Hello,

We are a control research group and need a cart and pole rig: a motor-driven cart on a straight level track, with a free pendulum that our software swings up and balances. We build the rigs ourselves for our own experiments and those of partner groups, twenty a year. We must be able to change links and sensors with hand tools.

The cart needs at least 900 mm of usable travel, 2 m/s, and 10 m/s² all the way up to that speed. We will later add a second and third link, together 0.3 kg, and the acceleration must hold with them fitted. The pole must turn full circles with nothing in its way, at up to 25 rad/s, and we film it from the front. We need the pole's angle to 0.1 degree and the cart's position to 0.02 mm per count. Friction and backlash spoil our results, so keep both low.

Student code will crash. The rig must then survive a run into either end of the track at full speed, and an emergency stop must halt the cart within 300 mm without help from any program.

It stands on the floor of a dry, clean laboratory. Each bay is 1.8 m long and 0.5 m deep, and a camera rail leaves 1.2 m of height for the rig with its single pole upright. The floor is up to 5 mm out of level. Two people carry the rig between rooms, so please stay under 22 kg.

Power is 230 V mains through our standard cords with IEC 60320 C13 plugs, at a rating of 240 W. The computer connects by USB.

Regards

The designer's answer:

**What the cart has to do**

Cart, pendulum, belt and motor rotor move as about 1.5 kg, and as 1.8 kg with the added links. At 10 m/s² that takes 18 N plus friction, right up to 2 m/s. The hard cases are a crashed program driving into an end, and the swinging pole, which hangs in front of the cart and tries to roll it.

**Motor on the frame, belt to the cart**

A motor riding on the cart would avoid a long belt. But this motor weighs 1.2 kg, and its 23 N of rated pull would then give only 23 / 3.0 = 7.7 m/s². A screw of 10 mm lead would have to turn at 12,000 rpm for 2 m/s. So the motor stays on the frame and pulls the cart by a toothed belt, HTD 3M, 9 mm wide.

There is no reducer, hence no gear backlash. A 32-tooth pulley has a pitch radius of 15.3 mm, so the motor's 0.35 Nm gives 23 N and its 0.95 Nm at stall gives 62 N. At 2 m/s it turns at 1,250 rpm and generates 13 V. From 24 V through 2.5 ohm, 4.4 A remain, or about 28 N. The rated 23 N is therefore available at full speed: 23 / 1.8 = 12.8 m/s² before friction.

A pancake motor stands upright beyond the beam's end, with the belt on edge. A roller presses the rear strand inward, so that it runs parallel to the rods where the cart grips it.

**Two rods, and what they cost**

A profile rail screwed to the beam would not sag, but its preloaded balls and seals drag more, and it follows every bow of the beam. I choose two hardened 12 mm rods, 60 mm apart, with ball bushings: one on the front rod and two on the rear. A second front bushing would lengthen the nose by its own 30 mm, and cost as much travel.

The price is flexibility. The cart's centre of mass lies near the front rod. Taken as clamped at its ends, that rod sags 0.5 mm under 11 N at mid-span and 0.2 mm under its own weight. The swinging pole then rolls the cart. So the carriage rides 4.2 mm above the beam at the rear, 6 mm under the nose and 8 mm at the nose's front edge. With the added links falling from upright I estimate a dip of at most 5.2 mm there, and at least 1.9 mm left at the tightest place under the nose.

**What the length adds up to**

The rod supports stand 1,207 mm apart, face to face. Two buffer stacks of 40 mm and the 46 mm nose leave 1,081 mm. Limit switches 50 mm before each buffer leave 981 mm to use. Return pulley, roller and motor bring the whole to 1,633 mm.

The beam has room for the left supports 80 mm further out. But there the swinging pole would need 1,823 mm with the cart at the left buffer: 23 mm more than the bay has, and 36 mm more when a hit presses that buffer in.

**Stopping without software**

A shorted motor brakes with 17 N for each m/s. Each limit switch blocks the drive toward its end and shorts the motor, while the cart can still back off. At the 2.3 m/s cut-off and 1.8 kg, the 50 mm before the buffer take off 17 × 0.05 / 1.8 = 0.47 m/s. That leaves 0.5 × 1.8 × 1.83² = 3 J.

A polyurethane tube spring on the front rod takes this in about 12.5 mm with some 600 N. It sits there because the centre of mass does. After 12.5 mm the rear block meets its own collar.

The stop button drops a relay whose break contact shorts the motor: 1.8 × 2 / 17 = 0.21 m. Overspeed and a mean motor power above 36 W do the same.

On top of the cabinet, under the beam, the button would have to be reached from behind while the pole swings. So it is a mushroom-head emergency stop, screwed down beside the computer, clear of the pole. Its 5 m lead plugs into the cabinet, and pulling that plug stops the cart too.

**Measuring at the far end**

An encoder of 1,024 lines gives 4,096 counts a turn. On the motor, at 96 mm a turn, that would be 0.023 mm a count, which misses the target. The return pulley has 16 teeth and moves 48 mm a turn: 0.012 mm. So the cart's encoder sits there, sunk into the beam.

The return spindle has its own two 608 bearings, 15 mm apart, which keep belt load off the sensor. The belt pulls 23.5 mm above the upper bearing's centre, so 2 × 62 N of tension loads that bearing with 124 × 38.5 / 15 = 320 N. A buffer hit, with 500 N in both strands, gives 1,280 N against a static rating of 1,370 N.

**The pole in the open**

The pole turns in front of the beam, where the camera sees it. Its 8 mm stainless shaft runs in two 608 bearings without contact seals. The front outer ring is bonded in; the rear one slides under a wave washer's light preload, so there is no play. The encoder behind them reads 360 / 4,096 = 0.088 degrees.

Pivot height is 746 mm, and the pole sweeps 331 mm. It stands 1,077 mm high and hangs 415 mm clear of the floor. One front screw releases the rod.

**Frame and cabinet**

The frame is catalogue aluminium profile with 8 mm slots, so brackets and rod supports can be moved with a hex key. The 30 × 120 beam weighs 4.6 kg; the same section in steel would weigh 13 kg. Feet on M10 studs give about 10 mm of levelling.

A bought ABS cabinet behind the pole's plane holds the 24 V, 10 A supply, the control board and the motor driver. Its locks stand 27 mm behind the tip weight at rest.

**Making twenty a year**

No piece earns a mould or die. Profiles and rods are sawn. Most flat plates are laser cut, with holes that need accuracy drilled or reamed afterwards. The carriage and rod supports are milled, both bushing bores in one set-up, because the rods must run parallel. Shafts, bearing housings and hub are turned. The encoder cover is printed in ABS. Belt, pulleys, bushings, encoders, motor, feet and brackets are bought.

**Cables**

The pole encoder's cable hangs in a free loop from an arm behind the cart; a cable chain would add drag. The leads of the motor and the right-hand switch lie in the beam's rear slot under a snap-in strip. No lead is threaded through a profile, and all that reach the cabinet plug into it, except the frame's earth.

**Building and servicing it**

The beam gets its slot nuts first; then each leg, built up on its foot bar, is bracketed under it. The return unit, roller and motor follow. Cart and rods are built as one unit and lowered on. The belt is laid, its ends clamped on the carriage, and a jack screw slides the motor plate to tension it. Pivot, cabinet and pole come last. To change a belt, loosen the motor plate's four screws and the jack screw, then undo the belt clamps.

**Check against the brief**

- Travel 900 mm: met, 981 mm between switches.
- 2 m/s, and 10 m/s² with 0.3 kg of links: met by calculation, 12.8 m/s² before friction; friction to be measured.
- Full circles, seen from the front: met at low speed, the tip weight passing 11 mm in front of the beam. At 25 rad/s, to be tested: I estimate as little as 0.2 mm left under the nose at 30 rad/s.
- 0.1 degree and 0.02 mm: met in resolution, 0.088 and 0.012; the angle's accuracy, which depends on how true the encoder's disc runs, to be tested.
- Low friction and backlash: no gears or contact seals at the pivot; the bushings' wipers do drag. To be tested.
- Full-speed end hit: to be tested, and with it the limit switches, which see only the 3 mm wide edge of a steel flag; if they respond late, it needs a wider edge.
- Stop within 300 mm: 210 mm plus the relay's delay; to be tested.
- Bay of 1.8 × 0.5 m, 1.2 m high: the rig itself fits, at 1,633 × 418 × 1,077 mm. With the pole swinging it needs 1,693 mm of length between the switches, and 1,743 mm with the cart at the left buffer. Met by calculation: 1,743 + 2 × 12.5 = 1,768 mm with hits at both ends, and 1,793 mm should the buffers give twice as far. The mains cord runs out behind.
- 22 kg: about 18 kg, estimated; to be weighed.
- Floor 5 mm out of level: met, as the feet give about 10 mm.
- 230 V, C13 cord, USB: met by the C14 inlet and the USB-C socket.
- 240 W: not shown for peaks. At stall the motor takes 24 × 9.5 = 228 W, and the supply's losses come on top. The peak input must be worked out before release, and the 9.5 A limit lowered if it passes 240 W.
- Links and sensors changed with hand tools: met, one M5 screw holds the rod, and M3 screws the encoders and limit switches.

Weak spots: the rods' flexibility sets the limit on pole speed; should the nose touch at 25 rad/s, the rods must be thicker. The upper return bearing has only 7% in hand in a buffer hit. Its 500 N is still to be backed by a sum, and a higher result calls for a larger bearing. And the stance is narrow: about 18 × 9.81 × 184 / 680 = 48 N, front to back at beam height, tips the rig. Nobody should lean on it, and a yellow label on the beam's front and another on its rear say so. The hazard stays open all the same: foot bars as long as the bay's depth allows would raise the 48 N only to about 58 N, so the group must be asked whether the rig may be anchored. IEC 61010-1 asks laboratory equipment to stand a tilt of 10°; even with all its weight taken at beam height, this rig stands up to arctan(184 / 680) = 15°.

design.py (build123d, millimetres) builds the pieces and their assembly, and ends with product, the parts list, where each made piece names the folder of its shop programs. Its other words: bodies: what moves as one, the first standing still; joins: how the copies of a body hold; joints: a tree, each at 0 in the pose drawn; after: joints that move first; holds_by: the pair that keeps a setting, or hand, or load; stops: copies that meet at the end of a range; couples: gears, screws, belts and cables; cables: drawn only; order: each copy with the way it comes from, and how far; show: about six seconds of the product at work; yearly: how many are made in a year; spec: the ratings, loads, sizes and flows of such a product; drives: what moves each axis; tools: tool points with their payload. Part 1 of 3:

FILE: design.py
"""Cart and pole rig: a belt-driven cart on two guide rods, with a free pendulum in front of the beam."""

import math
from functools import cache

from build123d import *


SLOT_PITCH, SLOT_OPEN, SLOT_WIDE, SLOT_LIP, SLOT_SIDE, SLOT_DEEP = 30, 8.2, 16.5, 2.2, 5, 9
PROFILE_WALL, PROFILE_R, CORE_D, FOOT_CELL = 1.8, 2, 6.8, 12  # inner walls and screw cores
BEAM_L, BEAM_H, BEAM_TOP = 1500, SLOT_PITCH, 680
BEAM_W = 4 * SLOT_PITCH
INNER_SLOT, OUTER_SLOT = SLOT_PITCH / 2, 1.5 * SLOT_PITCH
BEAM_BOTTOM, BEAM_MIDDLE = BEAM_TOP - BEAM_H, BEAM_TOP - BEAM_H / 2
LEG_X, LEG_W = 610, 2 * SLOT_PITCH
FOOT_L, FOOT_W, FOOT_H, FOOT_Z = 400, 2 * SLOT_PITCH, SLOT_PITCH, 25
FOOT_WALL = (FOOT_H - FOOT_CELL) / 2
LEG_Z = FOOT_Z + FOOT_H
LEG_L = BEAM_BOTTOM - LEG_Z
CAP_T, CAP_PEG_L, CAP_NOTCH, FOOT_NUT_H = 4, 10, 0.8, 8.4
CAP_PEG_D, DIAMOND_W, DIAMOND_LAND = CORE_D + 0.02, CORE_D - 1, 1  # the cap has one round peg and one diamond peg
PAD_Y, PAD_D, PAD_H, STUD_D, STUD_TOP = 184, 50, 13, 10, 41
BRACKET_LEG, BRACKET_W, BRACKET_T, BRACKET_HOLE = 26, 20, 4, 16
SLOT_COVER_X, SLOT_COVER_BARB = (-580, 570), 0.35  # the leads lie in the beam's rear slot, under a cover strip
WARNING_SIZE, WARNING_DOWN = (160, 8, 0.2), 6.5  # labels above the beam's front and rear slots

# Guide; heights are above the beam's top. The rods sag 0.7 mm under the cart, whose nose rides 6 mm above the beam
ROD_D, ROD_L, ROD_Y, ROD_Z = 12, 1245, SLOT_PITCH, 18
SUPPORT_X = (-601, 620)  # the left ones stand so far in that the swinging pole stays within a bay of 1.8 m
SUPPORT_T, SUPPORT_W, SUPPORT_FOOT, TOWER_W, TOWER_H, SLIT_W, PINCH_Z, PINCH_SEAT, PINCH_HEAD_D = 14, 42, 6, 20, 35, 1.5, 29, 5.5, 7.5
RAIL_ENDS = (SUPPORT_X[0] + SUPPORT_T / 2, SUPPORT_X[1] - SUPPORT_T / 2)

# End of travel. Cart, pendulum, belt and rotor move as 1.8 kg with the added links, at 2.3 m/s at most. A limit sensor shorts the motor BRAKE_WAY before the
# buffer, which takes off 0.47 m/s. The buffer sits on the front rod, in line with the cart's centre of mass, and takes 3 J in 12.5 mm
# with 600 N; then the rear rod's collar bears too. A steel washer spreads each load over the mouth of the bushing's bore
BUFFER_D, BUFFER_L, COLLAR_D, COLLAR_L, BUFFER_WASHER = 20, 32, 18, 5.5, (13, 24, 2.5)  # buffers and washers
BUFFER_STACK = COLLAR_L + BUFFER_L + BUFFER_WASHER[2]
BRAKE_WAY = 50
SENSOR_L, SENSOR_W, SENSOR_H, SENSOR_SCREW, SENSOR_FACE = 27, 10, 6, 5, 22

# Belt drive, HTD 3M x 9
BELT_PITCH, BELT_W, BELT_BACK, PITCH_LINE, BELT_Z = 3, 9, 1.2, 0.381, 20
GROOVE_D, GROOVE_SUNK, TIP_R = 2, 0.3, 0.25  # 1.3 deep, for teeth 1.2 high
DRIVE_TEETH, RETURN_TEETH = 32, 16  # tooth counts
DRIVE_R, RETURN_R = (n * BELT_PITCH / math.tau - PITCH_LINE for n in (DRIVE_TEETH, RETURN_TEETH))
FACE_W, FLANGE_T = 10.4, 1.2
PULLEY_Z = BELT_Z - FACE_W / 2
DRIVE_PULLEY = dict(teeth=DRIVE_TEETH, bore=10, hub_d=26, hub_h=7.6, flange_d=35, boss_d=16, screw=4)
RETURN_PULLEY = dict(teeth=RETURN_TEETH, bore=8, hub_d=17, hub_h=9.2, flange_d=17, boss_d=11, screw=3)
ROLLER_X, ROLLER_Y, ROLLER_D, ROLLER_Z, ROLLER_LIP, ROLLER_HOLE = 718, INNER_SLOT, 25, 13.5, 1.5, 16
POST_D, POST_FLATS, POST_COLLAR, POST_STUD, POST_TOP = 19, 17, 11, 8, 20
STRAND_Y = ROLLER_Y - ROLLER_D / 2  # the back of the strand that the cart grips
RETURN_X, RETURN_Y = -718, STRAND_Y - BELT_BACK - RETURN_R
MOTOR_X, MOTOR_Y = 808, RETURN_Y - RETURN_R + DRIVE_R
MOTOR_D, MOTOR_H, MOTOR_CAP_D, MOTOR_CAP_H, MOTOR_PCD = 104, 38, 86, 14, 96
MOTOR_SHAFT, MOTOR_FLAT, MOTOR_OUTLET = 10, 0.9, (2 - MOTOR_CAP_D / 2, 0, -9.5)
END_PLATE_T, END_PLATE_W = 3.42, 116
LEFT_PLATE_X, LEFT_NOTCH = (-752, -692), (-711, -38)
LEFT_SCREWS_X = (-741, -722)
RIGHT_PLATE_X, RIGHT_SCREWS_X, SPARE_HOLE = (634, 750), (686, 738), (668, 15)
MOTOR_PLATE_T, MOTOR_PLATE_X, MOTOR_RING_D, EAR_X, EAR_R = 4.76, (694, 814), 112, 872, 9
MOTOR_PLATE_SCREWS_X = (706, 738)
TRAY_T, TRAY_H, TRAY_W, TRAY_REAR_L, TRAY_SCREW_X, TRAY_KEYHOLE = 1.52, 25, 70, 46, 728, 7
TRAY_HOLE_D, TRAY_HOLE_IN, TRAY_HOLES_Z, TRAY_WINDOW, TRAY_WINDOW_Z = 3, 8, (8, 20), (16, 5), 19
TRAY_Y = (TRAY_W - BEAM_W) / 2
TRAY_Z = BEAM_BOTTOM - MOTOR_PLATE_T - TRAY_H
TRAY_POST_D, TRAY_POST_H = 9, TRAY_H - TRAY_T

# Tensioner: the motor plate slides 5 mm each way, led by two dowels in a slot, and a jack screw bears on the beam's end.
# Three turns from taut give 62 N a strand
GUIDE_PIN_D, GUIDE_PIN_L, GUIDE_PIN_HOLE, GUIDE_PINS_X = 8, 10, 7.98, (702, 742)
JACK_X, JACK_Y, JACK_SIZE, JACK_SCREW_PITCH, JACK_SCREW_L, JACK_EAR = 765, 57.5, (10, 25, 8), 16, 25, (20, 30)

# Bearings: bore, outside, width, inner ring's rim, outer ring's bore
B608, B698 = (8, 22, 7, 12.5, 13.1), (8, 19, 6, 11.5, 12.1)

# Optical kit encoders and their housings
ENCODER_D, ENCODER_CAN, ENCODER_H, ENCODER_BASE, ENCODER_PCD, ENCODER_BORE = 38, 26, 11, 2, 32, 6
HOUSING_D, HOUSING_PCD, HOUSING_LIP, LIP_D = 40, 32, 2, 18
SPINDLE_COLLAR, SPINDLE_FLAT, RING_D, SPACER_BORE = 8, 0.5, 11.5, 19
RETURN_HOUSING_H = 2 * B608[2] + SPINDLE_COLLAR + HOUSING_LIP
SHAFT_TAIL, CENTRE_D, CENTRE_DEPTH = 9.2, 2.3, 2  # centre holes of 60 degrees for the tailstock
WELL_D = 44
ENCODER_LEAD_X = -676

# Cart; x is from its middle
CART_X = 48
BUSH_D, BUSH_L = 21, 30  # ball bushing LM12UU
CLIP_D, CLIP_T, CLIP_GROOVE = 22, 1, 1.1  # DIN 472 for a 21 bore
BUSH_SPACER_L = 19
CART_L, CART_NOSE_L, CART_FRONT, CART_BACK, CART_BOTTOM, CART_TOP = 85, 46, -54, 44, 4.2, 34
BELT_SQUEEZE, BELT_GROOVE_W = 0.2, BELT_W + 0.4  # the belt's ends lie in a groove of the carriage's wall, and stand proud of it
CHANNEL_FRONT, CHANNEL_TOP, WALL_Y = -17, 26, STRAND_Y - BELT_BACK + BELT_SQUEEZE
CLIP_FRONT_X, CLIP_REAR_X = BUSH_L / 2, BUSH_SPACER_L / 2 + BUSH_L
# A rebate under the nose clears the limit sensors, and the beam as the swinging pole dips the cart; it shortens the nose's face
NOSE_BOTTOM, REBATE_BACK, REBATE_TOP = 6, -OUTER_SLOT + SENSOR_W / 2 + 1, SENSOR_H + 2
FLAG_T, FLAG_L, FLAG_TOP, FLAG_GROOVE, FLAG_SCREW_DEPTH, FLAG_HOLE_D, FLAG_HOLE_X = 3.04, 90, 15, 3.3, 12.5, 3, 38
FLAG_FRONT, FLAG_BOTTOM = -OUTER_SLOT - FLAG_GROOVE / 2, SENSOR_H + 1.5
FACE_SCREW_X, PLATE_SCREW_Z, FLAG_SCREW_Z = 19, 27, (FLAG_BOTTOM + FLAG_TOP) / 2
CLAMP_TEETH, CLAMP_LEG, CLAMP_FLANGE, CLAMP_CHAMFER, CLAMP_BACK, CLAMP_BOTTOM, CLAMP_SCREW_Z, CLAMP_SCREW_PITCH = 6, 5, 8, 4, 9.5, 14.5, 29.5, 9
CLAMP_L = CLAMP_TEETH * BELT_PITCH
CLAMP_X = (CART_L - CLAMP_L) / 2
ARM_W, ARM_FRONT, ARM_SCREW_X, ARM_SCREW_Y, ARM_SOCKET_Y = 26, 9, 7, 14, 106  # cable arm
STROKE = (RAIL_ENDS[0] + BUFFER_STACK + CART_NOSE_L / 2 - CART_X, RAIL_ENDS[1] - BUFFER_STACK - CART_NOSE_L / 2 - CART_X)
SENSOR_IN = BUFFER_STACK + CART_NOSE_L / 2 + BRAKE_WAY - FLAG_L / 2 - SENSOR_FACE
SENSOR_X = (RAIL_ENDS[0] + SENSOR_IN, RAIL_ENDS[1] - SENSOR_IN)

# Pivot; depths run forward from the front plate's rear face
PIVOT_Z = 66
PLATE_W, PLATE_T, PLATE_UP, PLATE_DOWN, PLATE_R, COVER_SCREW = 58, 6, 29, 45, 12, 21
PILOT, PILOT_D, BEARING_GAP, NUT_ROOM = 2, 22.1, 13, 5.8  # inside of the pivot
REAR_BEARING = PILOT - 2 * B608[2] - BEARING_GAP
WAVE_SIZE, WAVE_GAP, WAVES = (15.8, 21.8, 0.2), 1.2, 3  # the front bearing is bonded in; the rear one slides, and a wave washer preloads it
PIVOT_BORE, PIVOT_SEAT = B608[1] + 0.02, WAVE_GAP - REAR_BEARING
PIVOT_HOUSING_H = PIVOT_SEAT + HOUSING_LIP + NUT_ROOM
RING_BORE, SHIM_T = 8.1, 2.5
HUB_D, HUB_BACK, HUB_FRONT, HUB_TOP, HUB_FACET, HUB_SEAT, HUB_SCREW, SHAFT_FLAT = 29, 9, 42, 10, 5, 13, 16, 0.5
COVER_W, COVER_BULGE, COVER_DEPTH, COVER_WALL = 56, 62, 62, 2

# Pendulum
POLE_DEPTH, POLE_D, POLE_FOOT, POLE_TIP = 30, 8, -14, 331
SLEEVE_D, SLEEVE_FOOT, SLEEVE_TOP, SLEEVE_HOLE = 10, -32, 46, 5.2
WEIGHT_D, WEIGHT_L, WEIGHT_BORE, WEIGHT_Z = 26, 27, 8.2, 316
NECK_D, NECK_L, RECESS_D, RECESS_DEPTH = 7, 9, 14.5, 3  # the screws' tips enter a neck of the rod; recesses clear heads and run-outs

# Cabinet, a moulded catalogue box that comes with its cut-outs; u is across, v up, w forward from its back
CAB_W, CAB_H, CAB_DEPTH, CAB_R, CAB_WALL, CAB_STEP = 175, 250, 105, 12, 3, (3, 12)
CAB_X, CAB_BACK, CAB_Z = -LEG_X + LEG_W / 2 + CAB_W / 2, 80, 446
DOOR_GAP, DOOR_T, DOOR_WALL, GRIP_L = 1, 14, 3, 62
DOOR_FACE = CAB_DEPTH + DOOR_GAP + DOOR_T
RIM_T, TONGUE_U, TONGUE_SIZE, TONGUE_T, TONGUE_H = 3.5, 3.5, (152, 234), 2, 8.5  # a tongue on the rim overlaps the door
GASKET_W, GASKET_T = 5.5, 5  # the tongue presses it in by 1.5
HINGE_U, HINGE_W, HINGE_V = -CAB_W / 2 + DOOR_T / 2, DOOR_FACE - DOOR_T / 2, 80  # hinges
LUG_H, LUG_R, LUG_EDGE, PIN_D, PIN_L, DOOR_SWING = 50, 4, 110, 3, 80, 105
LOCK_U, LOCK_V, LOCK_THREAD, LOCK_L, CAM_T, CAM_L, CAM_SQUARE, RAMP_L, RAMP_FLAT = 53, 43.5, 16, 20, 2, 29, 7, 32, 6
CAM_W = DOOR_FACE - LOCK_L - 1
INLET_AT, INLET_CUT, INLET_FLANGE, INLET_SCREWS, PLUG_SHIFT = (-40.5, 68), (31, 27), (34, 44), 36, 4.5
SWITCH_AT, STOP_AT, LAMP_AT = (-8, 68), (17, 54), (37, 78)
SOCKET_AT, USB_AT = (-54, 78), (-23, 83)
POLE_SOCKET_AT, SIDE_W, MOTOR_SOCKET_V, LIMIT_SOCKETS_V, GLAND_V = (-52, 110), 23, 72, (-72, -100), 100  # behind the leg
HANGER_T, HANGER_H, HANGER_EDGE, HANGER_SCREWS, EARTHING_Z = 3.04, 110, 10, (64, 40), 595  # bracket and frame earth behind the leg
VENT_US, VENT_V = range(0, 61, 10), 108  # slots in the back
MOUNT_W, MOUNT_H, MOUNT_T, MOUNT_Z, MOUNT_SCREWS = 146, 196, 1.52, 9, (67, 90)  # contents
SUPPLY_AT, SUPPLY_SIZE, SUPPLY_SCREWS = (-26, 0), (60, 190, 30), (22, 90)
EARTH_AT, EARTH_STUD_L, TERMINAL_T, BARREL_R, BARREL_TOP = (-63, 20), 18, 0.8, 7.5, 9
BOARD_T, BOARD_HOLE, STANDOFF_H = 1.6, 3.2, 8
CONTROL_AT, CONTROL_SIZE, CONTROL_SCREWS = (41, -28), (70, 110), (31, 51)
CONTROL_PLUGS = {"supply": (-19, 47), "motor power": (-3, 47), "stop": (13, 48), "lamp": (22, 48), "driver": (30, 0), "left limit": (-30, 14),
                 "right limit": (-30, 2), "cart encoder": (-30, -14), "pole encoder": (-30, -32), "usb": (6, -53)}
DRIVER_PLUGS = {"motor power": (-8, 39), "motor": (14, -16), "signals": (15, 40)}
TERMINAL_PITCH, TERMINAL_H = 5.08, 12
DRIVER_AT, DRIVER_SIZE, DRIVER_SCREWS, DRIVER_SPACER, DRIVER_SHIFT = (54, 49), (82, 84), (32, 18), 10, (5, 18)

LEAD_IN = 0.5
CLEARANCE = {3: 3.4, 4: 4.5, 5: 5.5, 6: 6.6}
PITCH = {3: 0.5, 4: 0.7, 5: 0.8, 6: 1, 8: 1.25, 10: 1.5}
UP = (Align.CENTER, Align.CENTER, Align.MIN)
DOWN = (Align.CENTER, Align.CENTER, Align.MAX)
SIDES = (-1, 1)


def polar(radius, angle):
    return radius * math.cos(math.radians(angle)), radius * math.sin(math.radians(angle))


def corners(x, y):
    return [(i * x, j * y) for i in SIDES for j in SIDES]


def facing(origin, normal, along=None):
    """A seat: z points out of the face."""
    return Plane(origin, x_dir=along, z_dir=normal).location


def turned(outline):
    """A solid of revolution about z through (diameter, z) corners."""
    with BuildPart() as part:
        with BuildSketch(Plane.XZ):
            Polygon(*[(d / 2, z) for d, z in outline], align=None)
        revolve(axis=Axis.Z)
    return part.part


def ring(bore, outside, length, edge=0.0):
    with BuildPart() as part:
        Cylinder(outside / 2, length, align=UP)
        Cylinder(bore / 2, length, align=UP, mode=Mode.SUBTRACT)
        if edge:
            chamfer(part.edges().filter_by(GeomType.CIRCLE), edge)
    return part.part


def tap_drill(d):
    return round(d - PITCH[d] + 0.001, 1)


def drill_point(d):
    return d / 2 / math.tan(math.radians(59))


@cache
def tapped(d, depth):
    """The room of a blind tapped hole, down from z = 0: the tap drill goes three pitches on."""
    core, floor = tap_drill(d), depth + 3 * PITCH[d]
    return turned([(0, 0), (d, 0), (d, -depth), (core, -depth), (core, -floor), (0, -floor - drill_point(core))])


def lead_in(d):
    """What a chamfer takes from the mouth of a bore that goes down from z = 0."""
    return turned([(0, 0), (d + 2 * LEAD_IN, 0), (d - 2 * LEAD_IN, -2 * LEAD_IN), (0, -2 * LEAD_IN)])


def countersink(d, depth):
    """A clearance hole for an ISO 10642 head."""
    CounterSinkHole(CLEARANCE[d] / 2, 1.12 * d, depth, counter_sink_angle=90)


# ---------------------------------------------------------------- frame

def slot_outline():
    """A T-slot that opens at y = 0 and goes down."""
    floor = SLOT_WIDE / 2 - (SLOT_DEEP - SLOT_SIDE)
    half = [(SLOT_OPEN / 2, 1), (SLOT_OPEN / 2, -SLOT_LIP), (SLOT_WIDE / 2, -SLOT_LIP), (SLOT_WIDE / 2, -SLOT_SIDE), (floor, -SLOT_DEEP)]
    return [(-x, y) for x, y in half] + half[::-1]


def slotted(width, height, top_slots, side_slots, cores, room):
    """A profile's section: slots on four sides, screw cores, and a hollow that keeps one wall from both."""
    seats = [Location((x, s * height / 2), 90 - 90 * s) for x in top_slots for s in SIDES]
    seats += [Location((s * width / 2, y), -90 * s) for y in side_slots for s in SIDES]
    with BuildSketch() as slot:
        Polygon(*slot_outline(), align=None)
    with BuildSketch() as section:
        RectangleRounded(width, height, PROFILE_R)
        with Locations(*seats):
            add(slot.sketch, mode=Mode.SUBTRACT)
        with Locations(*cores):
            Circle(CORE_D / 2, mode=Mode.SUBTRACT)
        add(hollow(room, seats, cores), mode=Mode.SUBTRACT)
    return section.sketch


def hollow(room, seats, cores):
    core_block = [CORE_D + 2 * PROFILE_WALL + 0.2, 2 * CORE_D]
    side, deep = SLOT_SIDE + PROFILE_WALL * math.tan(math.pi / 8), SLOT_DEEP + PROFILE_WALL
    wide = SLOT_WIDE / 2 + PROFILE_WALL
    half = [(wide, 0), (wide, -side), (wide - deep + side, -deep)]
    with BuildSketch() as void:
        Rectangle(*room)
        with Locations(*seats):
            Polygon(*[(-x, y) for x, y in half], *half[::-1], align=None, mode=Mode.SUBTRACT)
        with Locations(*cores):
            Rectangle(*core_block, mode=Mode.SUBTRACT)
    return Sketch([f for f in void.faces() if f.area > 20])


def beam_section():
    slots = (-OUTER_SLOT, -INNER_SLOT, INNER_SLOT, OUTER_SLOT)
    return slotted(BEAM_W, BEAM_H, slots, (0,), [(x, 0) for x in slots], (2 * OUTER_SLOT, BEAM_H - 2 * PROFILE_WALL))


def upright_section():
    slots = (-INNER_SLOT, INNER_SLOT)
    return slotted(LEG_W, LEG_W, slots, slots, corners(INNER_SLOT, INNER_SLOT), (LEG_W - 2 * PROFILE_WALL,) * 2)


def foot_section():
    """The heavy section, whose middle wall takes a thread."""
    slots = (-INNER_SLOT, INNER_SLOT)
    return slotted(FOOT_W, FOOT_H, slots, (0,), [(x, 0) for x in slots], (FOOT_CELL, FOOT_CELL))


def make_beam():
    with BuildPart() as beam:
        with BuildSketch(Plane.YZ):
            add(beam_section())
        extrude(amount=BEAM_L / 2, both=True)
        with Locations((RETURN_X, RETURN_Y)):  # well for the return spindle and its encoder
            Cylinder(WELL_D / 2, BEAM_H, mode=Mode.SUBTRACT)
    return beam.part


def make_upright():
    with BuildPart() as leg:
        with BuildSketch():
            add(upright_section())
        extrude(amount=LEG_L)
    return leg.part


def make_foot_bar():
    with BuildPart() as bar:
        with BuildSketch(Plane.YZ):
            add(foot_section())
        extrude(amount=FOOT_L / 2, both=True)
        with Locations(*[(s * PAD_Y, 0, -FOOT_H / 2) for s in SIDES]):
            Cylinder(STUD_D / 2, FOOT_WALL, align=UP, mode=Mode.SUBTRACT)
    return bar.part


def make_end_cap():
    with BuildPart() as cap:
        with BuildSketch():
            RectangleRounded(FOOT_W, FOOT_H, PROFILE_R)
        extrude(amount=CAP_T)
        chamfer(cap.edges().group_by(Axis.Z)[-1], 0.8)
        with Locations(*[(s * FOOT_W / 2, 0) for s in SIDES]):  # notches to lever it off
            Box(2 * CAP_NOTCH, SLOT_OPEN, CAP_T, align=UP, mode=Mode.SUBTRACT)
        with Locations(*[(s * INNER_SLOT, 0) for s in SIDES]):  # pegs, tight in the profile's cores
            Cylinder(CAP_PEG_D / 2, CAP_PEG_L, align=DOWN)
        chamfer(cap.edges().group_by(Axis.Z)[0], 0.8)
        # The round peg locates the cap; the diamond peg only keeps it level, and leaves the cores' distance free
        flank = [(DIAMOND_LAND / 2, -CAP_PEG_D / 2), (DIAMOND_W / 2, 0), (DIAMOND_LAND / 2, CAP_PEG_D / 2)]
        with BuildSketch(Pos(INNER_SLOT, 0)):
            Circle(CAP_PEG_D)
            Polygon(*flank, *[(-x, -y) for x, y in flank], align=None, mode=Mode.SUBTRACT)
            Rectangle(DIAMOND_LAND, 2 * CAP_PEG_D, mode=Mode.SUBTRACT)
        extrude(amount=-CAP_PEG_L, mode=Mode.SUBTRACT)
    return cap.part


def make_slot_cover():
    """A strip along x that clips behind the slot's lips; z = 0 is the profile's face."""
    leg, behind, skin = SLOT_OPEN / 2 - 0.05, -SLOT_LIP - 0.05, 0.8
    half = [(leg, 0), (leg, behind), (SLOT_OPEN / 2 + SLOT_COVER_BARB, behind), (leg - 0.3, behind - 1), (leg - skin, behind - 1), (leg - skin, -skin)]
    with BuildPart() as cover:
        with BuildSketch(Plane.YZ):
            Polygon(*half, *[(-y, z) for y, z in half[::-1]], align=None)
        extrude(amount=SLOT_COVER_X[1] - SLOT_COVER_X[0])
    return cover.part


def make_warning_label():
    with BuildPart() as label:
        Box(*WARNING_SIZE, align=UP)
    return label.part


def make_foot_pad():
    return turned([(0, 0), (PAD_D - 2, 0), (PAD_D, 1), (PAD_D, 8), (PAD_D - 3, 9.5), (20, PAD_H), (STUD_D, PAD_H), (STUD_D, 4), (0, 4)])


def make_foot_stud():
    return turned([(0, 4), (STUD_D, 4), (STUD_D, STUD_TOP - 0.6), (STUD_D - 1.2, STUD_TOP), (0, STUD_TOP)])


def make_bracket():
    """Cast corner bracket for slot 8: its legs lie along x and z."""
    with BuildPart() as bracket:
        with BuildSketch(Plane.XZ):
            Polygon((0, 0), (BRACKET_LEG, 0), (BRACKET_LEG, BRACKET_T), (BRACKET_T, BRACKET_LEG), (0, BRACKET_LEG), align=None)
        extrude(amount=BRACKET_W / 2, both=True)
        with Locations((BRACKET_T, 0, BRACKET_T)):
            Box(BRACKET_LEG, BRACKET_W - 5, BRACKET_LEG, align=(Align.MIN, Align.CENTER, Align.MIN), mode=Mode.SUBTRACT)
        with Locations(*[seat * Pos(0, 0, BRACKET_T) for seat in BRACKET_SEATS]):
            Hole(CLEARANCE[5] / 2, BRACKET_T)
    return bracket.part


BRACKET_SEATS = [Pos(BRACKET_HOLE, 0, 0), facing((0, 0, BRACKET_HOLE), (1, 0, 0), (0, 0, 1))]
NUT_TOP, NUT_BOTTOM, NUT_L, NUT_BALL_X, NUT_BALL_R = -0.4, -6.4, 14, 5.2, 1.6


def make_slot_nut(d):
    """Nut for slot 8, which a sprung ball keeps in place; z = 0 is the profile's face, and the slot runs along x."""
    with BuildPart() as nut:
        with Locations((0, 0, -SLOT_LIP)):
            Box(NUT_L, 13, -NUT_BOTTOM - SLOT_LIP, align=DOWN)
            Box(NUT_L, SLOT_OPEN - 0.4, SLOT_LIP + NUT_TOP, align=UP)
        with Locations((NUT_BALL_X, 0, NUT_BALL_R - SLOT_DEEP)):
            Sphere(NUT_BALL_R)
        Hole(d / 2)
    return nut.part


# ---------------------------------------------------------------- guide

def make_guide_rod():
    with BuildPart() as rod:
        Cylinder(ROD_D / 2, ROD_L, rotation=(0, 90, 0))
        chamfer(rod.edges().filter_by(GeomType.CIRCLE), LEAD_IN)  # so that it enters the bushings without lifting their balls
    return rod.part


def make_rod_support():
    """A slit tower, drawn shut on the rod by a screw from -y."""
    with BuildPart() as support:
        with BuildSketch(Plane.YZ):
            Rectangle(SUPPORT_W, SUPPORT_FOOT, align=(Align.CENTER, Align.MIN))
            Rectangle(TOWER_W, TOWER_H, align=(Align.CENTER, Align.MIN))
            with Locations((0, ROD_Z)):
                Circle(ROD_D / 2, mode=Mode.SUBTRACT)
                Rectangle(SLIT_W, TOWER_H, align=(Align.CENTER, Align.MIN), mode=Mode.SUBTRACT)
        extrude(amount=SUPPORT_T / 2, both=True)
        with Locations(*[facing((s * SUPPORT_T / 2, 0, ROD_Z), (s, 0, 0)) for s in SIDES]):
            add(lead_in(ROD_D), mode=Mode.SUBTRACT)
        with Locations(*[(0, s * INNER_SLOT, SUPPORT_FOOT) for s in SIDES]):
            Hole(CLEARANCE[5] / 2, SUPPORT_FOOT)
        with Locations(facing((0, -TOWER_W / 2, PINCH_Z), (0, -1, 0))):
            CounterBoreHole(CLEARANCE[4] / 2, PINCH_HEAD_D / 2, TOWER_W / 2 - PINCH_SEAT, TOWER_W / 2)
            Hole(2, TOWER_W)
    return support.part


def make_buffer():
    return ring(ROD_D - 0.2, BUFFER_D, BUFFER_L)


def make_buffer_collar():
    return ring(ROD_D - 0.4, COLLAR_D, COLLAR_L)


def make_limit_sensor():
    """Flat inductive switch; its face is on top, at the far end."""
    with BuildPart() as sensor:
        Box(SENSOR_L, SENSOR_W, SENSOR_H, align=(Align.MIN, Align.CENTER, Align.MIN))
        chamfer(sensor.edges().group_by(Axis.Z)[-1], 0.5)
        with Locations((SENSOR_SCREW, 0, SENSOR_H)):
            CounterBoreHole(CLEARANCE[3] / 2, 3.2, 2)
    return sensor.part


# ---------------------------------------------------------------- drive

def make_left_plate():
    """Its origin is on the return spindle."""
    (x0, x1), (notch_x, notch_y) = LEFT_PLATE_X, LEFT_NOTCH
    half = END_PLATE_W / 2
    outline = [(x0, -half), (notch_x, -half), (notch_x, notch_y), (x1, notch_y), (x1, half), (x0, half)]
    with BuildPart() as plate:
        with BuildSketch() as sketch:
            Polygon(*[(x - RETURN_X, y - RETURN_Y) for x, y in outline], align=None)
            fillet(sketch.vertices(), 2)
            Circle(LIP_D / 2, mode=Mode.SUBTRACT)
        extrude(amount=END_PLATE_T)
        with Locations(*[(x - RETURN_X, y - RETURN_Y, END_PLATE_T) for x, y in LEFT_SCREWS]):
            countersink(4, END_PLATE_T)
        with Locations(*[(x, y, END_PLATE_T) for x, y in HOUSING_SCREWS]):
            countersink(3, END_PLATE_T)
    return plate.part


LEFT_SCREWS = [(x, s * OUTER_SLOT) for x in LEFT_SCREWS_X for s in SIDES]
RIGHT_SCREWS = [(x, s * OUTER_SLOT) for x in RIGHT_SCREWS_X for s in SIDES]
MOTOR_PLATE_SCREWS = [(x, s * OUTER_SLOT) for x in MOTOR_PLATE_SCREWS_X for s in SIDES]
TRAY_SCREWS = [(TRAY_SCREW_X, -y) for y in (INNER_SLOT, OUTER_SLOT)]
GUIDE_PINS = [(x, INNER_SLOT) for x in GUIDE_PINS_X]
JACK_SCREWS = [(JACK_X, JACK_Y + s * JACK_SCREW_PITCH / 2) for s in SIDES]
HOUSING_SCREWS = [polar(HOUSING_PCD / 2, a) for a in (45, 135, 225, 315)]
ENCODER_SCREWS = [(0, s * ENCODER_PCD / 2) for s in SIDES]
MOTOR_SCREWS = [polar(MOTOR_PCD / 2, a) for a in (45, 135, 225, 315)]


def make_right_plate():
    """Its origin is on the beam's middle line, abreast of the roller."""
    x0, x1 = RIGHT_PLATE_X
    with BuildPart() as plate:
        with BuildSketch():
            with Locations(((x0 + x1) / 2 - ROLLER_X, 0)):
                RectangleRounded(x1 - x0, END_PLATE_W, 4)
            with Locations(*[(x - ROLLER_X, y) for x, y in RIGHT_SCREWS]):
                Circle(CLEARANCE[5] / 2, mode=Mode.SUBTRACT)
            with Locations((0, ROLLER_Y)):
                Circle(CLEARANCE[6] / 2, mode=Mode.SUBTRACT)
            with Locations((SPARE_HOLE[0] - ROLLER_X, SPARE_HOLE[1])):
                Circle(CLEARANCE[3] / 2, mode=Mode.SUBTRACT)
        extrude(amount=END_PLATE_T)
    return plate.part


def from_motor(spots):
    return [(x - MOTOR_X, y - MOTOR_Y) for x, y in spots]


def make_motor_plate():
    """Its origin is on the motor's shaft. It slides with its slot nuts to tension the belt."""
    x0, x1 = (x - MOTOR_X for x in MOTOR_PLATE_X)
    ear = EAR_X - MOTOR_X
    with BuildPart() as plate:
        with BuildSketch():
            with Locations(((x0 + x1) / 2, -MOTOR_Y)):
                RectangleRounded(x1 - x0, BEAM_W, 2)
            Circle(MOTOR_RING_D / 2)
            with Locations((ear / 2, 0)):
                RectangleRounded(ear + 2 * EAR_R, 4 * EAR_R, EAR_R)
            with Locations(*from_motor([(JACK_X, JACK_Y)])):
                RectangleRounded(*JACK_EAR, 3)
            Circle(MOTOR_CAP_D / 2 + 0.2, mode=Mode.SUBTRACT)
            with Locations(*from_motor(MOTOR_PLATE_SCREWS), *[(ear, s * EAR_R) for s in SIDES]):
                Circle(CLEARANCE[5] / 2, mode=Mode.SUBTRACT)
        extrude(amount=MOTOR_PLATE_T)
        with Locations(*MOTOR_SCREWS, *from_motor(JACK_SCREWS)):
            Hole(CLEARANCE[4] / 2)
        with Locations(*from_motor(TRAY_SCREWS)):
            Hole(2)
        with Locations(*from_motor(GUIDE_PINS)):
            Hole(GUIDE_PIN_HOLE / 2)
    return plate.part


def make_guide_pin():
    d, edge = GUIDE_PIN_D, GUIDE_PIN_D / 10
    return turned([(0, 0), (d - 2 * edge, 0), (d, edge), (d, GUIDE_PIN_L - edge), (d - 2 * edge, GUIDE_PIN_L), (0, GUIDE_PIN_L)])


def make_jack_block():
    """The nut of the jack screw, tapped three times M4."""
    with BuildPart() as block:
        Box(*JACK_SIZE, align=UP)
        with Locations(*[(0, s * JACK_SCREW_PITCH / 2) for s in SIDES], facing((0, 0, JACK_SIZE[2] / 2), (1, 0, 0))):
            Hole(2)
    return block.part


TRAY_L = MOTOR_PLATE_X[1] - MOTOR_PLATE_X[0]
TRAY_RELIEF, TRAY_NOTCH = 2 * TRAY_T + 1.5, 2
TRAY_HOLES = [(x - MOTOR_PLATE_X[0], y - TRAY_Y) for x, y in TRAY_SCREWS]
TRAY_KEYHOLES = [(x - MOTOR_PLATE_X[0], -OUTER_SLOT - TRAY_Y) for x in MOTOR_PLATE_SCREWS_X]


def tray_wall(length):
    """A wall with its bend, standing outside x = 0 and running along y."""
    with BuildPart() as wall:
        with BuildSketch(Plane.XZ):
            with Locations((0, 2 * TRAY_T)):
                Circle(2 * TRAY_T)
                Circle(TRAY_T, mode=Mode.SUBTRACT)
            Rectangle(2 * TRAY_T, 2 * TRAY_T, align=Align.MIN, mode=Mode.INTERSECT)
            with Locations((TRAY_T, 2 * TRAY_T)):
                Rectangle(TRAY_T, TRAY_H - 2 * TRAY_T, align=Align.MIN)
        extrude(amount=length / 2, both=True)
    return wall.part


def make_lower_cover():
    """A tray over the motor's lead, open toward the motor; x = 0 is its closed end."""
    bend = 2 * TRAY_T
    with BuildPart() as tray:
        with Locations((bend, 0, 0)):
            Box(TRAY_L - bend, TRAY_W - 2 * bend, TRAY_T, align=(Align.MIN, Align.CENTER, Align.MIN))
        with Locations((TRAY_REAR_L, TRAY_W / 2 - bend - TRAY_NOTCH, 0)):  # the rear wall stops short of the motor
            Box(TRAY_L, bend, TRAY_T, align=Align.MIN, mode=Mode.SUBTRACT)
        for s, length in zip(SIDES, (TRAY_L, TRAY_REAR_L)):
            with Locations(Location(((length + bend) / 2, s * (TRAY_W / 2 - bend)), 90 * s)):
                add(tray_wall(length - bend))
        with Locations(Location((bend, 0), 180)):
            add(tray_wall(TRAY_W - 2 * TRAY_RELIEF))
        with Locations(*TRAY_HOLES):
            Hole(CLEARANCE[4] / 2)
        with Locations(*TRAY_KEYHOLES):  # a key reaches the motor plate's front screws
            Hole(TRAY_KEYHOLE / 2)
        with Locations(*[facing((TRAY_L - TRAY_HOLE_IN, -TRAY_W / 2, z), (0, -1, 0)) for z in TRAY_HOLES_Z]):
            Hole(TRAY_HOLE_D / 2, TRAY_T)
        with BuildSketch(Plane.YZ):
            with Locations((0, TRAY_WINDOW_Z)):
                SlotOverall(*TRAY_WINDOW)
        extrude(amount=TRAY_T, mode=Mode.SUBTRACT)
    return tray.part


def make_cover_post():
    return ring(CLEARANCE[4], TRAY_POST_D, TRAY_POST_H)


def make_motor_case():
    """Pancake motor; z = 0 is its mounting face."""
    with BuildPart() as case:
        add(turned([(MOTOR_SHAFT + 0.1, MOTOR_H - 3), (30, MOTOR_H - 3), (30, MOTOR_H - 2), (MOTOR_D - 22, MOTOR_H - 2), (MOTOR_D - 20, MOTOR_H),
                    (MOTOR_D - 2, MOTOR_H),
                    (MOTOR_D, MOTOR_H - 1), (MOTOR_D, 0), (MOTOR_CAP_D, 0), (MOTOR_CAP_D, 1 - MOTOR_CAP_H), (MOTOR_CAP_D - 2, -MOTOR_CAP_H), (44, -MOTOR_CAP_H),
                    (40, -3 - MOTOR_CAP_H), (0, -3 - MOTOR_CAP_H), (0, -12), (MOTOR_SHAFT + 0.1, -12), (MOTOR_SHAFT + 0.1, -4), (44, -4), (44, 15),
                    (90, 15), (90, 21),
                    (44, 21), (44, 28), (MOTOR_SHAFT + 0.1, 28)]))
        with Locations(*[facing((x, y, 0), (0, 0, -1)) for x, y in MOTOR_SCREWS]):
            Hole(2, 10)
        with Locations((0, 0, MOTOR_H - 2)), PolarLocations(30, 4, 20):  # vents
            Box(8, 14, 3, align=DOWN, mode=Mode.SUBTRACT)
        with Locations((0, 0, MOTOR_H)), PolarLocations(MOTOR_D / 2 - 5.5, 6):  # sunk screws of the end shield
            Hole(2.5, 1.5)
        with Locations(*[facing((*polar(MOTOR_D / 2, -25), z), (*polar(1, -25), 0)) for z in (14, 29)]):
            Hole(2, 1.5)
        with Locations(facing(MOTOR_OUTLET, (-1, 0, 0))):  # outlet of its lead
            Cylinder(3.5, 3, align=UP, mode=Mode.SUBTRACT)
    return case.part


MOTOR_SHAFT_TOP = BEAM_H + PULLEY_Z + FACE_W + FLANGE_T


def make_motor_rotor():
    with BuildPart() as rotor:
        add(turned([(0, -11.9), (MOTOR_SHAFT, -11.9), (MOTOR_SHAFT, -3.9), (24, -3.9), (24, 16.5), (86, 16.5), (86, 19.5), (24, 19.5), (24, 27.9),
                    (MOTOR_SHAFT, 27.9),
                    (MOTOR_SHAFT, MOTOR_SHAFT_TOP - 0.5), (MOTOR_SHAFT - 1, MOTOR_SHAFT_TOP), (0, MOTOR_SHAFT_TOP)]))
        with Locations((MOTOR_SHAFT / 2 - MOTOR_FLAT, 0, MOTOR_SHAFT_TOP)):
            Box(2, MOTOR_SHAFT, 20, align=(Align.MIN, Align.CENTER, Align.MAX), mode=Mode.SUBTRACT)
    return rotor.part


def pulley_radius(teeth):
    return teeth * BELT_PITCH / math.tau - PITCH_LINE


def pulley_screw_z(hub_h):
    return -FLANGE_T - hub_h / 2


def pulley(teeth, bore, hub_d, hub_h, flange_d, boss_d, screw):
    """A stock HTD 3M pulley with two flanges; z = 0 is the top of the lower one."""
    radius, bottom = pulley_radius(teeth), -FLANGE_T - hub_h
    with BuildPart() as wheel:
        with BuildSketch() as toothed:
            Circle(radius)
            with PolarLocations(radius - GROOVE_SUNK, teeth):
                Circle(GROOVE_D / 2, mode=Mode.SUBTRACT)
            fillet([v for v in toothed.vertices() if Vector(v).length > radius - 0.01], TIP_R)
        extrude(amount=FACE_W)
        Cylinder(flange_d / 2, FLANGE_T, align=DOWN)
        Cylinder(hub_d / 2, -bottom, align=DOWN)
        with Locations((0, 0, FACE_W)):
            Cylinder(flange_d / 2, FLANGE_T - 0.4, align=UP)
            Cylinder(boss_d / 2, FLANGE_T, align=UP)
        Hole(bore / 2)
        with Locations(facing((0, 0, bottom), (0, 0, -1))):
            add(lead_in(bore), mode=Mode.SUBTRACT)
        with Locations(*[facing((0, 0, pulley_screw_z(hub_h)), (*polar(1, a), 0)) for a in SET_SCREW_ANGLES]):
            Cylinder(screw / 2, hub_d, align=UP, mode=Mode.SUBTRACT)
    return wheel.part


SET_SCREW_ANGLES = (0, 90)


def make_drive_pulley():
    return pulley(**DRIVE_PULLEY)


def make_return_pulley():
    return pulley(**RETURN_PULLEY)


def belt_loop(out):
    """The belt's run, so far outside the pulleys' tips: straight in front, pressed in by the roller behind."""
    left, drive, roller = Vector(RETURN_X, RETURN_Y), Vector(MOTOR_X, MOTOR_Y), Vector(ROLLER_X, ROLLER_Y)
    r_left, r_drive, r_roller = RETURN_R + out, DRIVE_R + out, ROLLER_D / 2 + BELT_BACK - out
    span = roller - drive
    angle = math.degrees(math.atan2(span.Y, span.X) - math.acos((r_drive + r_roller) / span.length))
    at = lambda centre, radius, degrees: centre + Vector(*polar(radius, degrees))
    with BuildSketch() as loop:
        with BuildLine():
            Line(at(left, r_left, 270), at(drive, r_drive, 270))
            ThreePointArc(at(drive, r_drive, 270), at(drive, r_drive, 0), at(drive, r_drive, angle))
            Line(at(drive, r_drive, angle), at(roller, -r_roller, angle))
            ThreePointArc(at(roller, -r_roller, angle), at(roller, -r_roller, (angle + 90) / 2), at(roller, -r_roller, 90))
            Line(at(roller, -r_roller, 90), at(left, r_left, 90))
            ThreePointArc(at(left, r_left, 90), at(left, r_left, 180), at(left, r_left, 270))
        make_face()
    return loop.sketch


def make_belt():
    with BuildPart() as belt:  # an open length with its ends in the two clamps; drawn endless and without its teeth
        with BuildSketch():
            add(belt_loop(BELT_BACK))
            add(belt_loop(0), mode=Mode.SUBTRACT)
        extrude(amount=BELT_W / 2, both=True)
    return belt.part


POST_SHOULDER = ROLLER_Z - END_PLATE_T
POST_JOURNAL, POST_RELIEF, ROLLER_BORE = 2 * B698[2] - 0.3, 4.6, B698[1] - 0.01


def post_outline():
    """Studs M6 at both ends; z = 0 stands on the plate."""
    low, seat, top = -END_PLATE_T - POST_STUD, POST_SHOULDER + POST_JOURNAL, POST_SHOULDER + POST_TOP
    return [(0, low), (4.8, low), (6, low + 0.6), (6, -2), (POST_RELIEF, -2), (POST_RELIEF, 0), (POST_D, 0), (POST_D, POST_SHOULDER - 1),
            (POST_COLLAR, POST_SHOULDER - 1), (POST_COLLAR, POST_SHOULDER),
            (B698[0], POST_SHOULDER), (B698[0], seat - 0.3), (B698[0] - 0.6, seat), (POST_RELIEF, seat), (POST_RELIEF, seat + 2), (6, seat + 2),
            (6, top - 0.6), (4.8, top), (0, top)]


def make_roller_post():
    with BuildPart() as post:
        add(turned(post_outline()))
        with Locations(*[(0, s * (POST_FLATS / 2 + 2), 0) for s in SIDES]):  # spanner flats
            Box(POST_D, 4, POST_SHOULDER, align=UP, mode=Mode.SUBTRACT)
    return post.part


def make_roller():
    seat, bore = 2 * B698[2], ROLLER_BORE
    return turned([(bore + 0.6, 0), (ROLLER_D, 0), (ROLLER_D, seat + ROLLER_LIP - 0.5), (ROLLER_D - 1, seat + ROLLER_LIP), (ROLLER_HOLE, seat + ROLLER_LIP),
                   (ROLLER_HOLE, seat), (bore, seat), (bore, 0.3)])


def encoder_housing(height, bore, seat, recess=0):
    """A bearing housing under z = 0, screwed to a plate, with the encoder on its far face."""
    inside = [(LIP_D, -seat - HOUSING_LIP), (bore, -seat - HOUSING_LIP), (bore, -height)] if recess else [(LIP_D, -height)]
    with BuildPart() as housing:
        add(turned([(bore + 0.6, 0), (bore, -0.3), (bore, -seat), (LIP_D, -seat), *inside, (HOUSING_D, -height), (HOUSING_D, -0.4), (HOUSING_D - 0.8, 0)]))
        with Locations(*HOUSING_SCREWS, *[facing((x, y, -height), (0, 0, -1)) for x, y in ENCODER_SCREWS]):
            add(tapped(3, HOUSING_THREAD), mode=Mode.SUBTRACT)
    return housing.part


HOUSING_THREAD = 8


def make_return_housing():
    return encoder_housing(RETURN_HOUSING_H, B608[1], RETURN_HOUSING_H - HOUSING_LIP)


def make_return_spacer():
    return ring(SPACER_BORE, B608[1] - 0.1, SPINDLE_COLLAR)


SPINDLE_TOP, SPINDLE_BOTTOM = PULLEY_Z + FACE_W + FLANGE_T, -RETURN_HOUSING_H - SHAFT_TAIL
SPINDLE_FLAT_Z, FLAT_L = PULLEY_Z + pulley_screw_z(RETURN_PULLEY["hub_h"]), 6.35


def spindle_outline():
    d, upper, lower, step = B608[0] + 0.006, -B608[2], -B608[2] - SPINDLE_COLLAR, 1 - RETURN_HOUSING_H
    return [(0, SPINDLE_BOTTOM), (ENCODER_BORE - 1, SPINDLE_BOTTOM), (ENCODER_BORE, SPINDLE_BOTTOM + 0.5), (ENCODER_BORE, step), (d - 1, step),
            (d, step + 0.5), (d, lower), (RING_D, lower), (RING_D, upper),
            (d, upper), (d, SPINDLE_TOP - 0.5), (d - 1, SPINDLE_TOP), (CENTRE_D, SPINDLE_TOP), (0, SPINDLE_TOP - CENTRE_DEPTH)]


def make_return_spindle():
    """Its collar lies between two 608 bearings. The upper takes 320 N from the belt and 1280 N in a buffer hit, of a static 1370 N."""
    with BuildPart() as spindle:
        add(turned(spindle_outline()))
        with Locations((B608[0] / 2 - SPINDLE_FLAT, 0, SPINDLE_FLAT_Z)):
            Box(2, B608[0], FLAT_L, align=(Align.MIN, Align.CENTER, Align.CENTER), mode=Mode.SUBTRACT)
    return spindle.part


ENCODER_OUTLET, DISC_HUB_D, DISC_Z, DISC_T, READER_GAP = (ENCODER_CAN / 2 + 3, 0, -8), 12, -4.1, 0.4, 1.2
DISC_SCREW = facing((0, 0, -7), (-1, 0, 0))

def make_encoder_body():
    """Kit encoder under z = 0: base, can, reader and a keyed socket for its lead."""
    with BuildPart() as body:
        add(turned([(8, 0), (ENCODER_D, 0), (ENCODER_D, -ENCODER_BASE), (ENCODER_CAN, -ENCODER_BASE), (ENCODER_CAN, 1 - ENCODER_H),
                    (ENCODER_CAN - 2, -ENCODER_H), (0, -ENCODER_H),
                    (0, 1.2 - ENCODER_H), (ENCODER_CAN - 3, 1.2 - ENCODER_H), (ENCODER_CAN - 3, -ENCODER_BASE), (8, -ENCODER_BASE)]))
        with Locations(*[(9.5, 0, DISC_Z + s * (READER_GAP / 2 + 1)) for s in SIDES]):
            Box(5, 8, 2)
        with Locations(ENCODER_OUTLET):
            Box(4.4, 9, 4, align=(Align.MAX, Align.CENTER, Align.CENTER))
        with Locations(DISC_SCREW):  # way in for the hub's set screw
            Cylinder(1.8, ENCODER_CAN, align=UP, mode=Mode.SUBTRACT)
        with Locations(*ENCODER_SCREWS):
            Hole(CLEARANCE[3] / 2)
    return body.part


def make_encoder_disc():
    """Code disc on a hub with a set screw."""
    bore, top, upper, lower = ENCODER_BORE + 0.03, -ENCODER_BASE - 0.5, DISC_Z + DISC_T / 2, DISC_Z - DISC_T / 2
    with BuildPart() as disc:
        add(turned([(bore, top), (DISC_HUB_D, top), (DISC_HUB_D, upper), (21, upper), (21, lower), (DISC_HUB_D, lower), (DISC_HUB_D, -SHAFT_TAIL),
                    (bore, -SHAFT_TAIL)]))
        with Locations(DISC_SCREW):
            Cylinder(1.5, DISC_HUB_D, align=UP, mode=Mode.SUBTRACT)
    return disc.part


# ---------------------------------------------------------------- cart

CLAMP_SCREWS = [facing((s * CLAMP_X + t * CLAMP_SCREW_PITCH / 2, WALL_Y, CLAMP_SCREW_Z), (0, -1, 0)) for s in SIDES for t in SIDES]
ARM_SCREWS = [(s * ARM_SCREW_X, ARM_SCREW_Y) for s in SIDES]
DECK_THREAD, PLATE_THREAD, CLAMP_THREAD = 10, 7.5, 8.5


def make_carriage():
    """One bushing on the front rod and two on the rear; the belt runs through the channel between them."""
    height = CART_TOP - CART_BOTTOM
    with BuildPart() as carriage:
        with BuildSketch(Plane.XY.offset(CART_BOTTOM)):
            with Locations((0, CART_BACK)):
                Rectangle(CART_NOSE_L, CART_BACK - CART_FRONT, align=(Align.CENTER, Align.MAX))
                Rectangle(CART_L, CART_BACK - WALL_Y, align=(Align.CENTER, Align.MAX))
        extrude(amount=height)
        with Locations((0, WALL_Y, CHANNEL_TOP)):
            Box(CART_L, WALL_Y - CHANNEL_FRONT, height, align=(Align.CENTER, Align.MAX, Align.MAX), mode=Mode.SUBTRACT)
        with Locations((0, STRAND_Y, BELT_Z)):
            Box(CART_L, STRAND_Y - WALL_Y, BELT_GROOVE_W, align=(Align.CENTER, Align.MAX, Align.CENTER), mode=Mode.SUBTRACT)
        with Locations((0, -OUTER_SLOT, FLAG_TOP)):
            Box(CART_L, FLAG_GROOVE, height, align=DOWN, mode=Mode.SUBTRACT)
        with Locations((0, CHANNEL_FRONT, NOSE_BOTTOM), (0, REBATE_BACK, REBATE_TOP)):
            Box(CART_L, CHANNEL_FRONT - CART_FRONT, height, align=(Align.CENTER, Align.MAX, Align.MAX), mode=Mode.SUBTRACT)
        for y, end, clip in ((-ROD_Y, CART_NOSE_L / 2, CLIP_FRONT_X), (ROD_Y, CART_L / 2, CLIP_REAR_X)):
            half = [(BUSH_D, clip), (CLIP_D, clip), (CLIP_D, clip + CLIP_GROOVE), (BUSH_D, clip + CLIP_GROOVE), (BUSH_D, end - LEAD_IN),
                    (BUSH_D + 2 * LEAD_IN, end), (0, end)]
            with Locations(facing((0, y, ROD_Z), (1, 0, 0))):
                add(turned([(d, -z) for d, z in half[::-1]] + half), mode=Mode.SUBTRACT)
        with Locations(*[(x, y, CART_TOP) for x, y in ARM_SCREWS]):
            add(tapped(4, DECK_THREAD), mode=Mode.SUBTRACT)
        with Locations(*CLAMP_SCREWS):
            add(tapped(4, CLAMP_THREAD), mode=Mode.SUBTRACT)
        with Locations(*[facing((s * FACE_SCREW_X, CART_FRONT, PLATE_SCREW_Z), (0, -1, 0)) for s in SIDES]):
            add(tapped(3, PLATE_THREAD), mode=Mode.SUBTRACT)
        with Locations(*[facing((s * FACE_SCREW_X, CART_FRONT, FLAG_SCREW_Z), (0, -1, 0)) for s in SIDES]):
            add(turned([(0, 0), (CLEARANCE[3], 0), (CLEARANCE[3], -FLAG_SCREW_DEPTH), (0, -FLAG_SCREW_DEPTH - drill_point(CLEARANCE[3]))]),
                mode=Mode.SUBTRACT)
    return carriage.part


def make_bushing():
    half = [(BUSH_D, 10.2), (20, 10.2), (20, 11.5), (BUSH_D, 11.5), (BUSH_D, BUSH_L / 2 - 0.4), (BUSH_D - 0.8, BUSH_L / 2), (ROD_D + 0.04, BUSH_L / 2)]
    return turned([(d, -z) for d, z in half[::-1]] + half)


def make_circlip():
    with BuildPart() as clip:
        with BuildSketch():
            Circle(CLIP_D / 2)
            Circle(CLIP_D / 2 - 2.2, mode=Mode.SUBTRACT)
            with Locations(*[polar(CLIP_D / 2 - 2.1, s * 32) for s in SIDES]):
                Circle(2)
                Circle(0.9, mode=Mode.SUBTRACT)
            Polygon((0, 0), polar(CLIP_D, -23), polar(CLIP_D, 23), align=None, mode=Mode.SUBTRACT)
        extrude(amount=CLIP_T)
    return clip.part


def make_bushing_spacer():
    return ring(16, BUSH_D - 0.2, BUSH_SPACER_L)


def make_switch_flag():
    """Steel blade that keeps a limit sensor tripped from 50 mm before the buffer to the end; its y is the height above the beam."""
    with BuildPart() as flag:
        with BuildSketch():
            with Locations((0, FLAG_SCREW_Z)):
                RectangleRounded(FLAG_L, FLAG_TOP - FLAG_BOTTOM, 2)
        extrude(amount=FLAG_T)
        with Locations(*[(s * FACE_SCREW_X, FLAG_SCREW_Z) for s in SIDES]):
            Hole(1.5)
        with Locations(*[(s * FLAG_HOLE_X, FLAG_SCREW_Z) for s in SIDES]):
            Hole(FLAG_HOLE_D / 2)
    return flag.part


CLAMP_GROOVES, CLAMP_GROOVE_H = [(k - (CLAMP_TEETH - 1) / 2) * BELT_PITCH for k in range(CLAMP_TEETH)], BELT_W + 2


def make_belt_clamp():
    """It hangs on the deck, and two screws draw its grooved leg on to six teeth."""
    with BuildPart() as clamp:
        with Locations((0, WALL_Y - CLAMP_LEG, CART_TOP)):
            Box(CLAMP_L, CLAMP_BACK - WALL_Y + CLAMP_LEG, CLAMP_FLANGE, align=(Align.CENTER, Align.MIN, Align.MIN))
            Box(CLAMP_L, CLAMP_LEG, CART_TOP - CLAMP_BOTTOM, align=(Align.CENTER, Align.MIN, Align.MAX))
        chamfer(clamp.edges().filter_by(Axis.Y).group_by(Axis.Z)[-1], CLAMP_CHAMFER)
        with Locations(*[(x, WALL_Y - GROOVE_SUNK, CLAMP_BOTTOM) for x in CLAMP_GROOVES]):
            Cylinder(GROOVE_D / 2, CLAMP_GROOVE_H, align=UP, mode=Mode.SUBTRACT)
        with Locations(*[facing((s * CLAMP_SCREW_PITCH / 2, WALL_Y - CLAMP_LEG, CLAMP_SCREW_Z), (0, -1, 0)) for s in SIDES]):
            Hole(CLEARANCE[4] / 2, CLAMP_LEG)
    return clamp.part


def make_cable_arm():
    """Carries the socket of the hanging cable clear of the beam's rear edge."""
    with BuildPart() as arm:
        with BuildSketch() as sketch:
            with Locations((0, ARM_FRONT)):
                Rectangle(ARM_W, ARM_SOCKET_Y + ARM_W / 2 - ARM_FRONT, align=(Align.CENTER, Align.MIN))
            fillet(sketch.vertices().group_by(Axis.Y)[-1], ARM_W / 2 - 1)
            fillet(sketch.vertices().group_by(Axis.Y)[0], 2)
            with Locations((0, ARM_SOCKET_Y)):
                Circle(8.15, mode=Mode.SUBTRACT)
            with Locations(*ARM_SCREWS):
                Circle(CLEARANCE[4] / 2, mode=Mode.SUBTRACT)
        extrude(amount=END_PLATE_T)
    return arm.part


PLATE_SCREWS = [(s * FACE_SCREW_X, PLATE_SCREW_Z - PIVOT_Z) for s in SIDES]
COVER_SCREWS = corners(COVER_SCREW, COVER_SCREW)


def make_front_plate():
    with BuildPart() as plate:
        with BuildSketch() as sketch:
            with Locations((0, PLATE_UP)):
                Rectangle(PLATE_W, PLATE_UP + PLATE_DOWN, align=(Align.CENTER, Align.MAX))
            fillet(sketch.vertices().group_by(Axis.Y)[-1], PLATE_R)
            fillet(sketch.vertices().group_by(Axis.Y)[0], 1)
        extrude(amount=PLATE_T)
        Hole(LIP_D / 2)
        Cylinder(PILOT_D / 2, PILOT, align=UP, mode=Mode.SUBTRACT)  # sits over the front bearing
        with Locations(facing((0, 0, 0), (0, 0, -1))):
            add(lead_in(PILOT_D), mode=Mode.SUBTRACT)
        with Locations(*[(x, y, PLATE_T) for x, y in HOUSING_SCREWS + PLATE_SCREWS + COVER_SCREWS]):
            countersink(3, PLATE_T)
    return plate.part


def make_pivot_housing():
    return encoder_housing(PIVOT_HOUSING_H, PIVOT_BORE, PIVOT_SEAT, NUT_ROOM)


SHAFT_THREAD = (1 - PIVOT_HOUSING_H, REAR_BEARING - 1)


def shaft_outline():
    d, tail, nose = B608[0], -PIVOT_HOUSING_H - SHAFT_TAIL, HUB_BACK + HUB_SEAT - 1
    return [(0, tail + CENTRE_DEPTH), (CENTRE_D, tail), (ENCODER_BORE - 1, tail), (ENCODER_BORE, tail + 0.5), (ENCODER_BORE, SHAFT_THREAD[0]),
            (d - 1.4, SHAFT_THREAD[0]), (d, SHAFT_THREAD[0] + 0.7), (d, PILOT),
            (RING_D, PILOT), (RING_D, HUB_BACK), (d - 0.02, HUB_BACK), (d - 0.02, nose - 0.5), (d - 1.02, nose), (0, nose)]


def make_pivot_shaft():
    """Hub seat, collar, bearing seat, thread M8x1 and encoder tail."""
    with BuildPart() as shaft:
        add(turned(shaft_outline()))
        with Locations((B608[0] / 2 - SHAFT_FLAT, 0, HUB_SCREW)):
            Box(2, B608[0], FLAT_L, align=(Align.MIN, Align.CENTER, Align.CENTER), mode=Mode.SUBTRACT)
    return shaft.part


def make_inner_spacer():
    return ring(RING_BORE, RING_D, BEARING_GAP)


def make_wave_washer():
    """At its fitted height, with flat crests and straight flanks for its waves."""
    bore, outside, thickness = WAVE_SIZE
    stations = [Rot(0, 0, 90 * k / WAVES) * Pos((bore + outside) / 4, 0, (WAVE_GAP - thickness) * (k // 2 % 2)) * Rot(90, 0, 0) for k in range(4 * WAVES + 1)]
    with BuildPart() as washer:
        for ends in zip(stations, stations[1:]):
            with BuildSketch(*ends):
                Rectangle((outside - bore) / 2, thickness, align=(Align.CENTER, Align.MIN))
            loft()
    return washer.part


def make_pivot_shim():
    return ring(RING_BORE, RING_D, SHIM_T)


COVER_OUTLET, COVER_OUTLET_X, COVER_BOSS_R = (14, 7), 21, 4.5
COVER_CORNER = COVER_W - 2 * (COVER_SCREW - COVER_BOSS_R)


def cover_outline(inset):
    with BuildSketch() as outline:
        Circle(COVER_BULGE / 2 - inset)
        Rectangle(COVER_BULGE, COVER_W - 2 * inset, mode=Mode.INTERSECT)
        RectangleRounded(COVER_W - 2 * inset, COVER_W - 2 * inset, PLATE_R - 1 - inset)
    return outline.sketch


def make_encoder_cover():
    with BuildPart() as cover:
        extrude(cover_outline(0), -COVER_DEPTH)
        chamfer(cover.edges().group_by(Axis.Z)[0], 1)
        with BuildSketch():
            add(cover_outline(COVER_WALL))
            with Locations(*corners(COVER_W / 2, COVER_W / 2)):  # the corners stay solid
                RectangleRounded(COVER_CORNER, COVER_CORNER, COVER_BOSS_R, mode=Mode.SUBTRACT)
        extrude(amount=COVER_WALL - COVER_DEPTH, mode=Mode.SUBTRACT)
        with Locations(*COVER_SCREWS):
            Hole(2, 8)  # for heat-set inserts
        with BuildSketch(Plane.XY.offset(-COVER_DEPTH)):  # passes the plug of the encoder's lead, behind its socket
            with Locations((COVER_OUTLET_X, 0)):
                SlotOverall(*COVER_OUTLET)
        extrude(amount=COVER_WALL, mode=Mode.SUBTRACT)
    return cover.part


# ---------------------------------------------------------------- pendulum

FACET_ANGLES = (30, 150, 270)
HUB_FLAT_L = 21
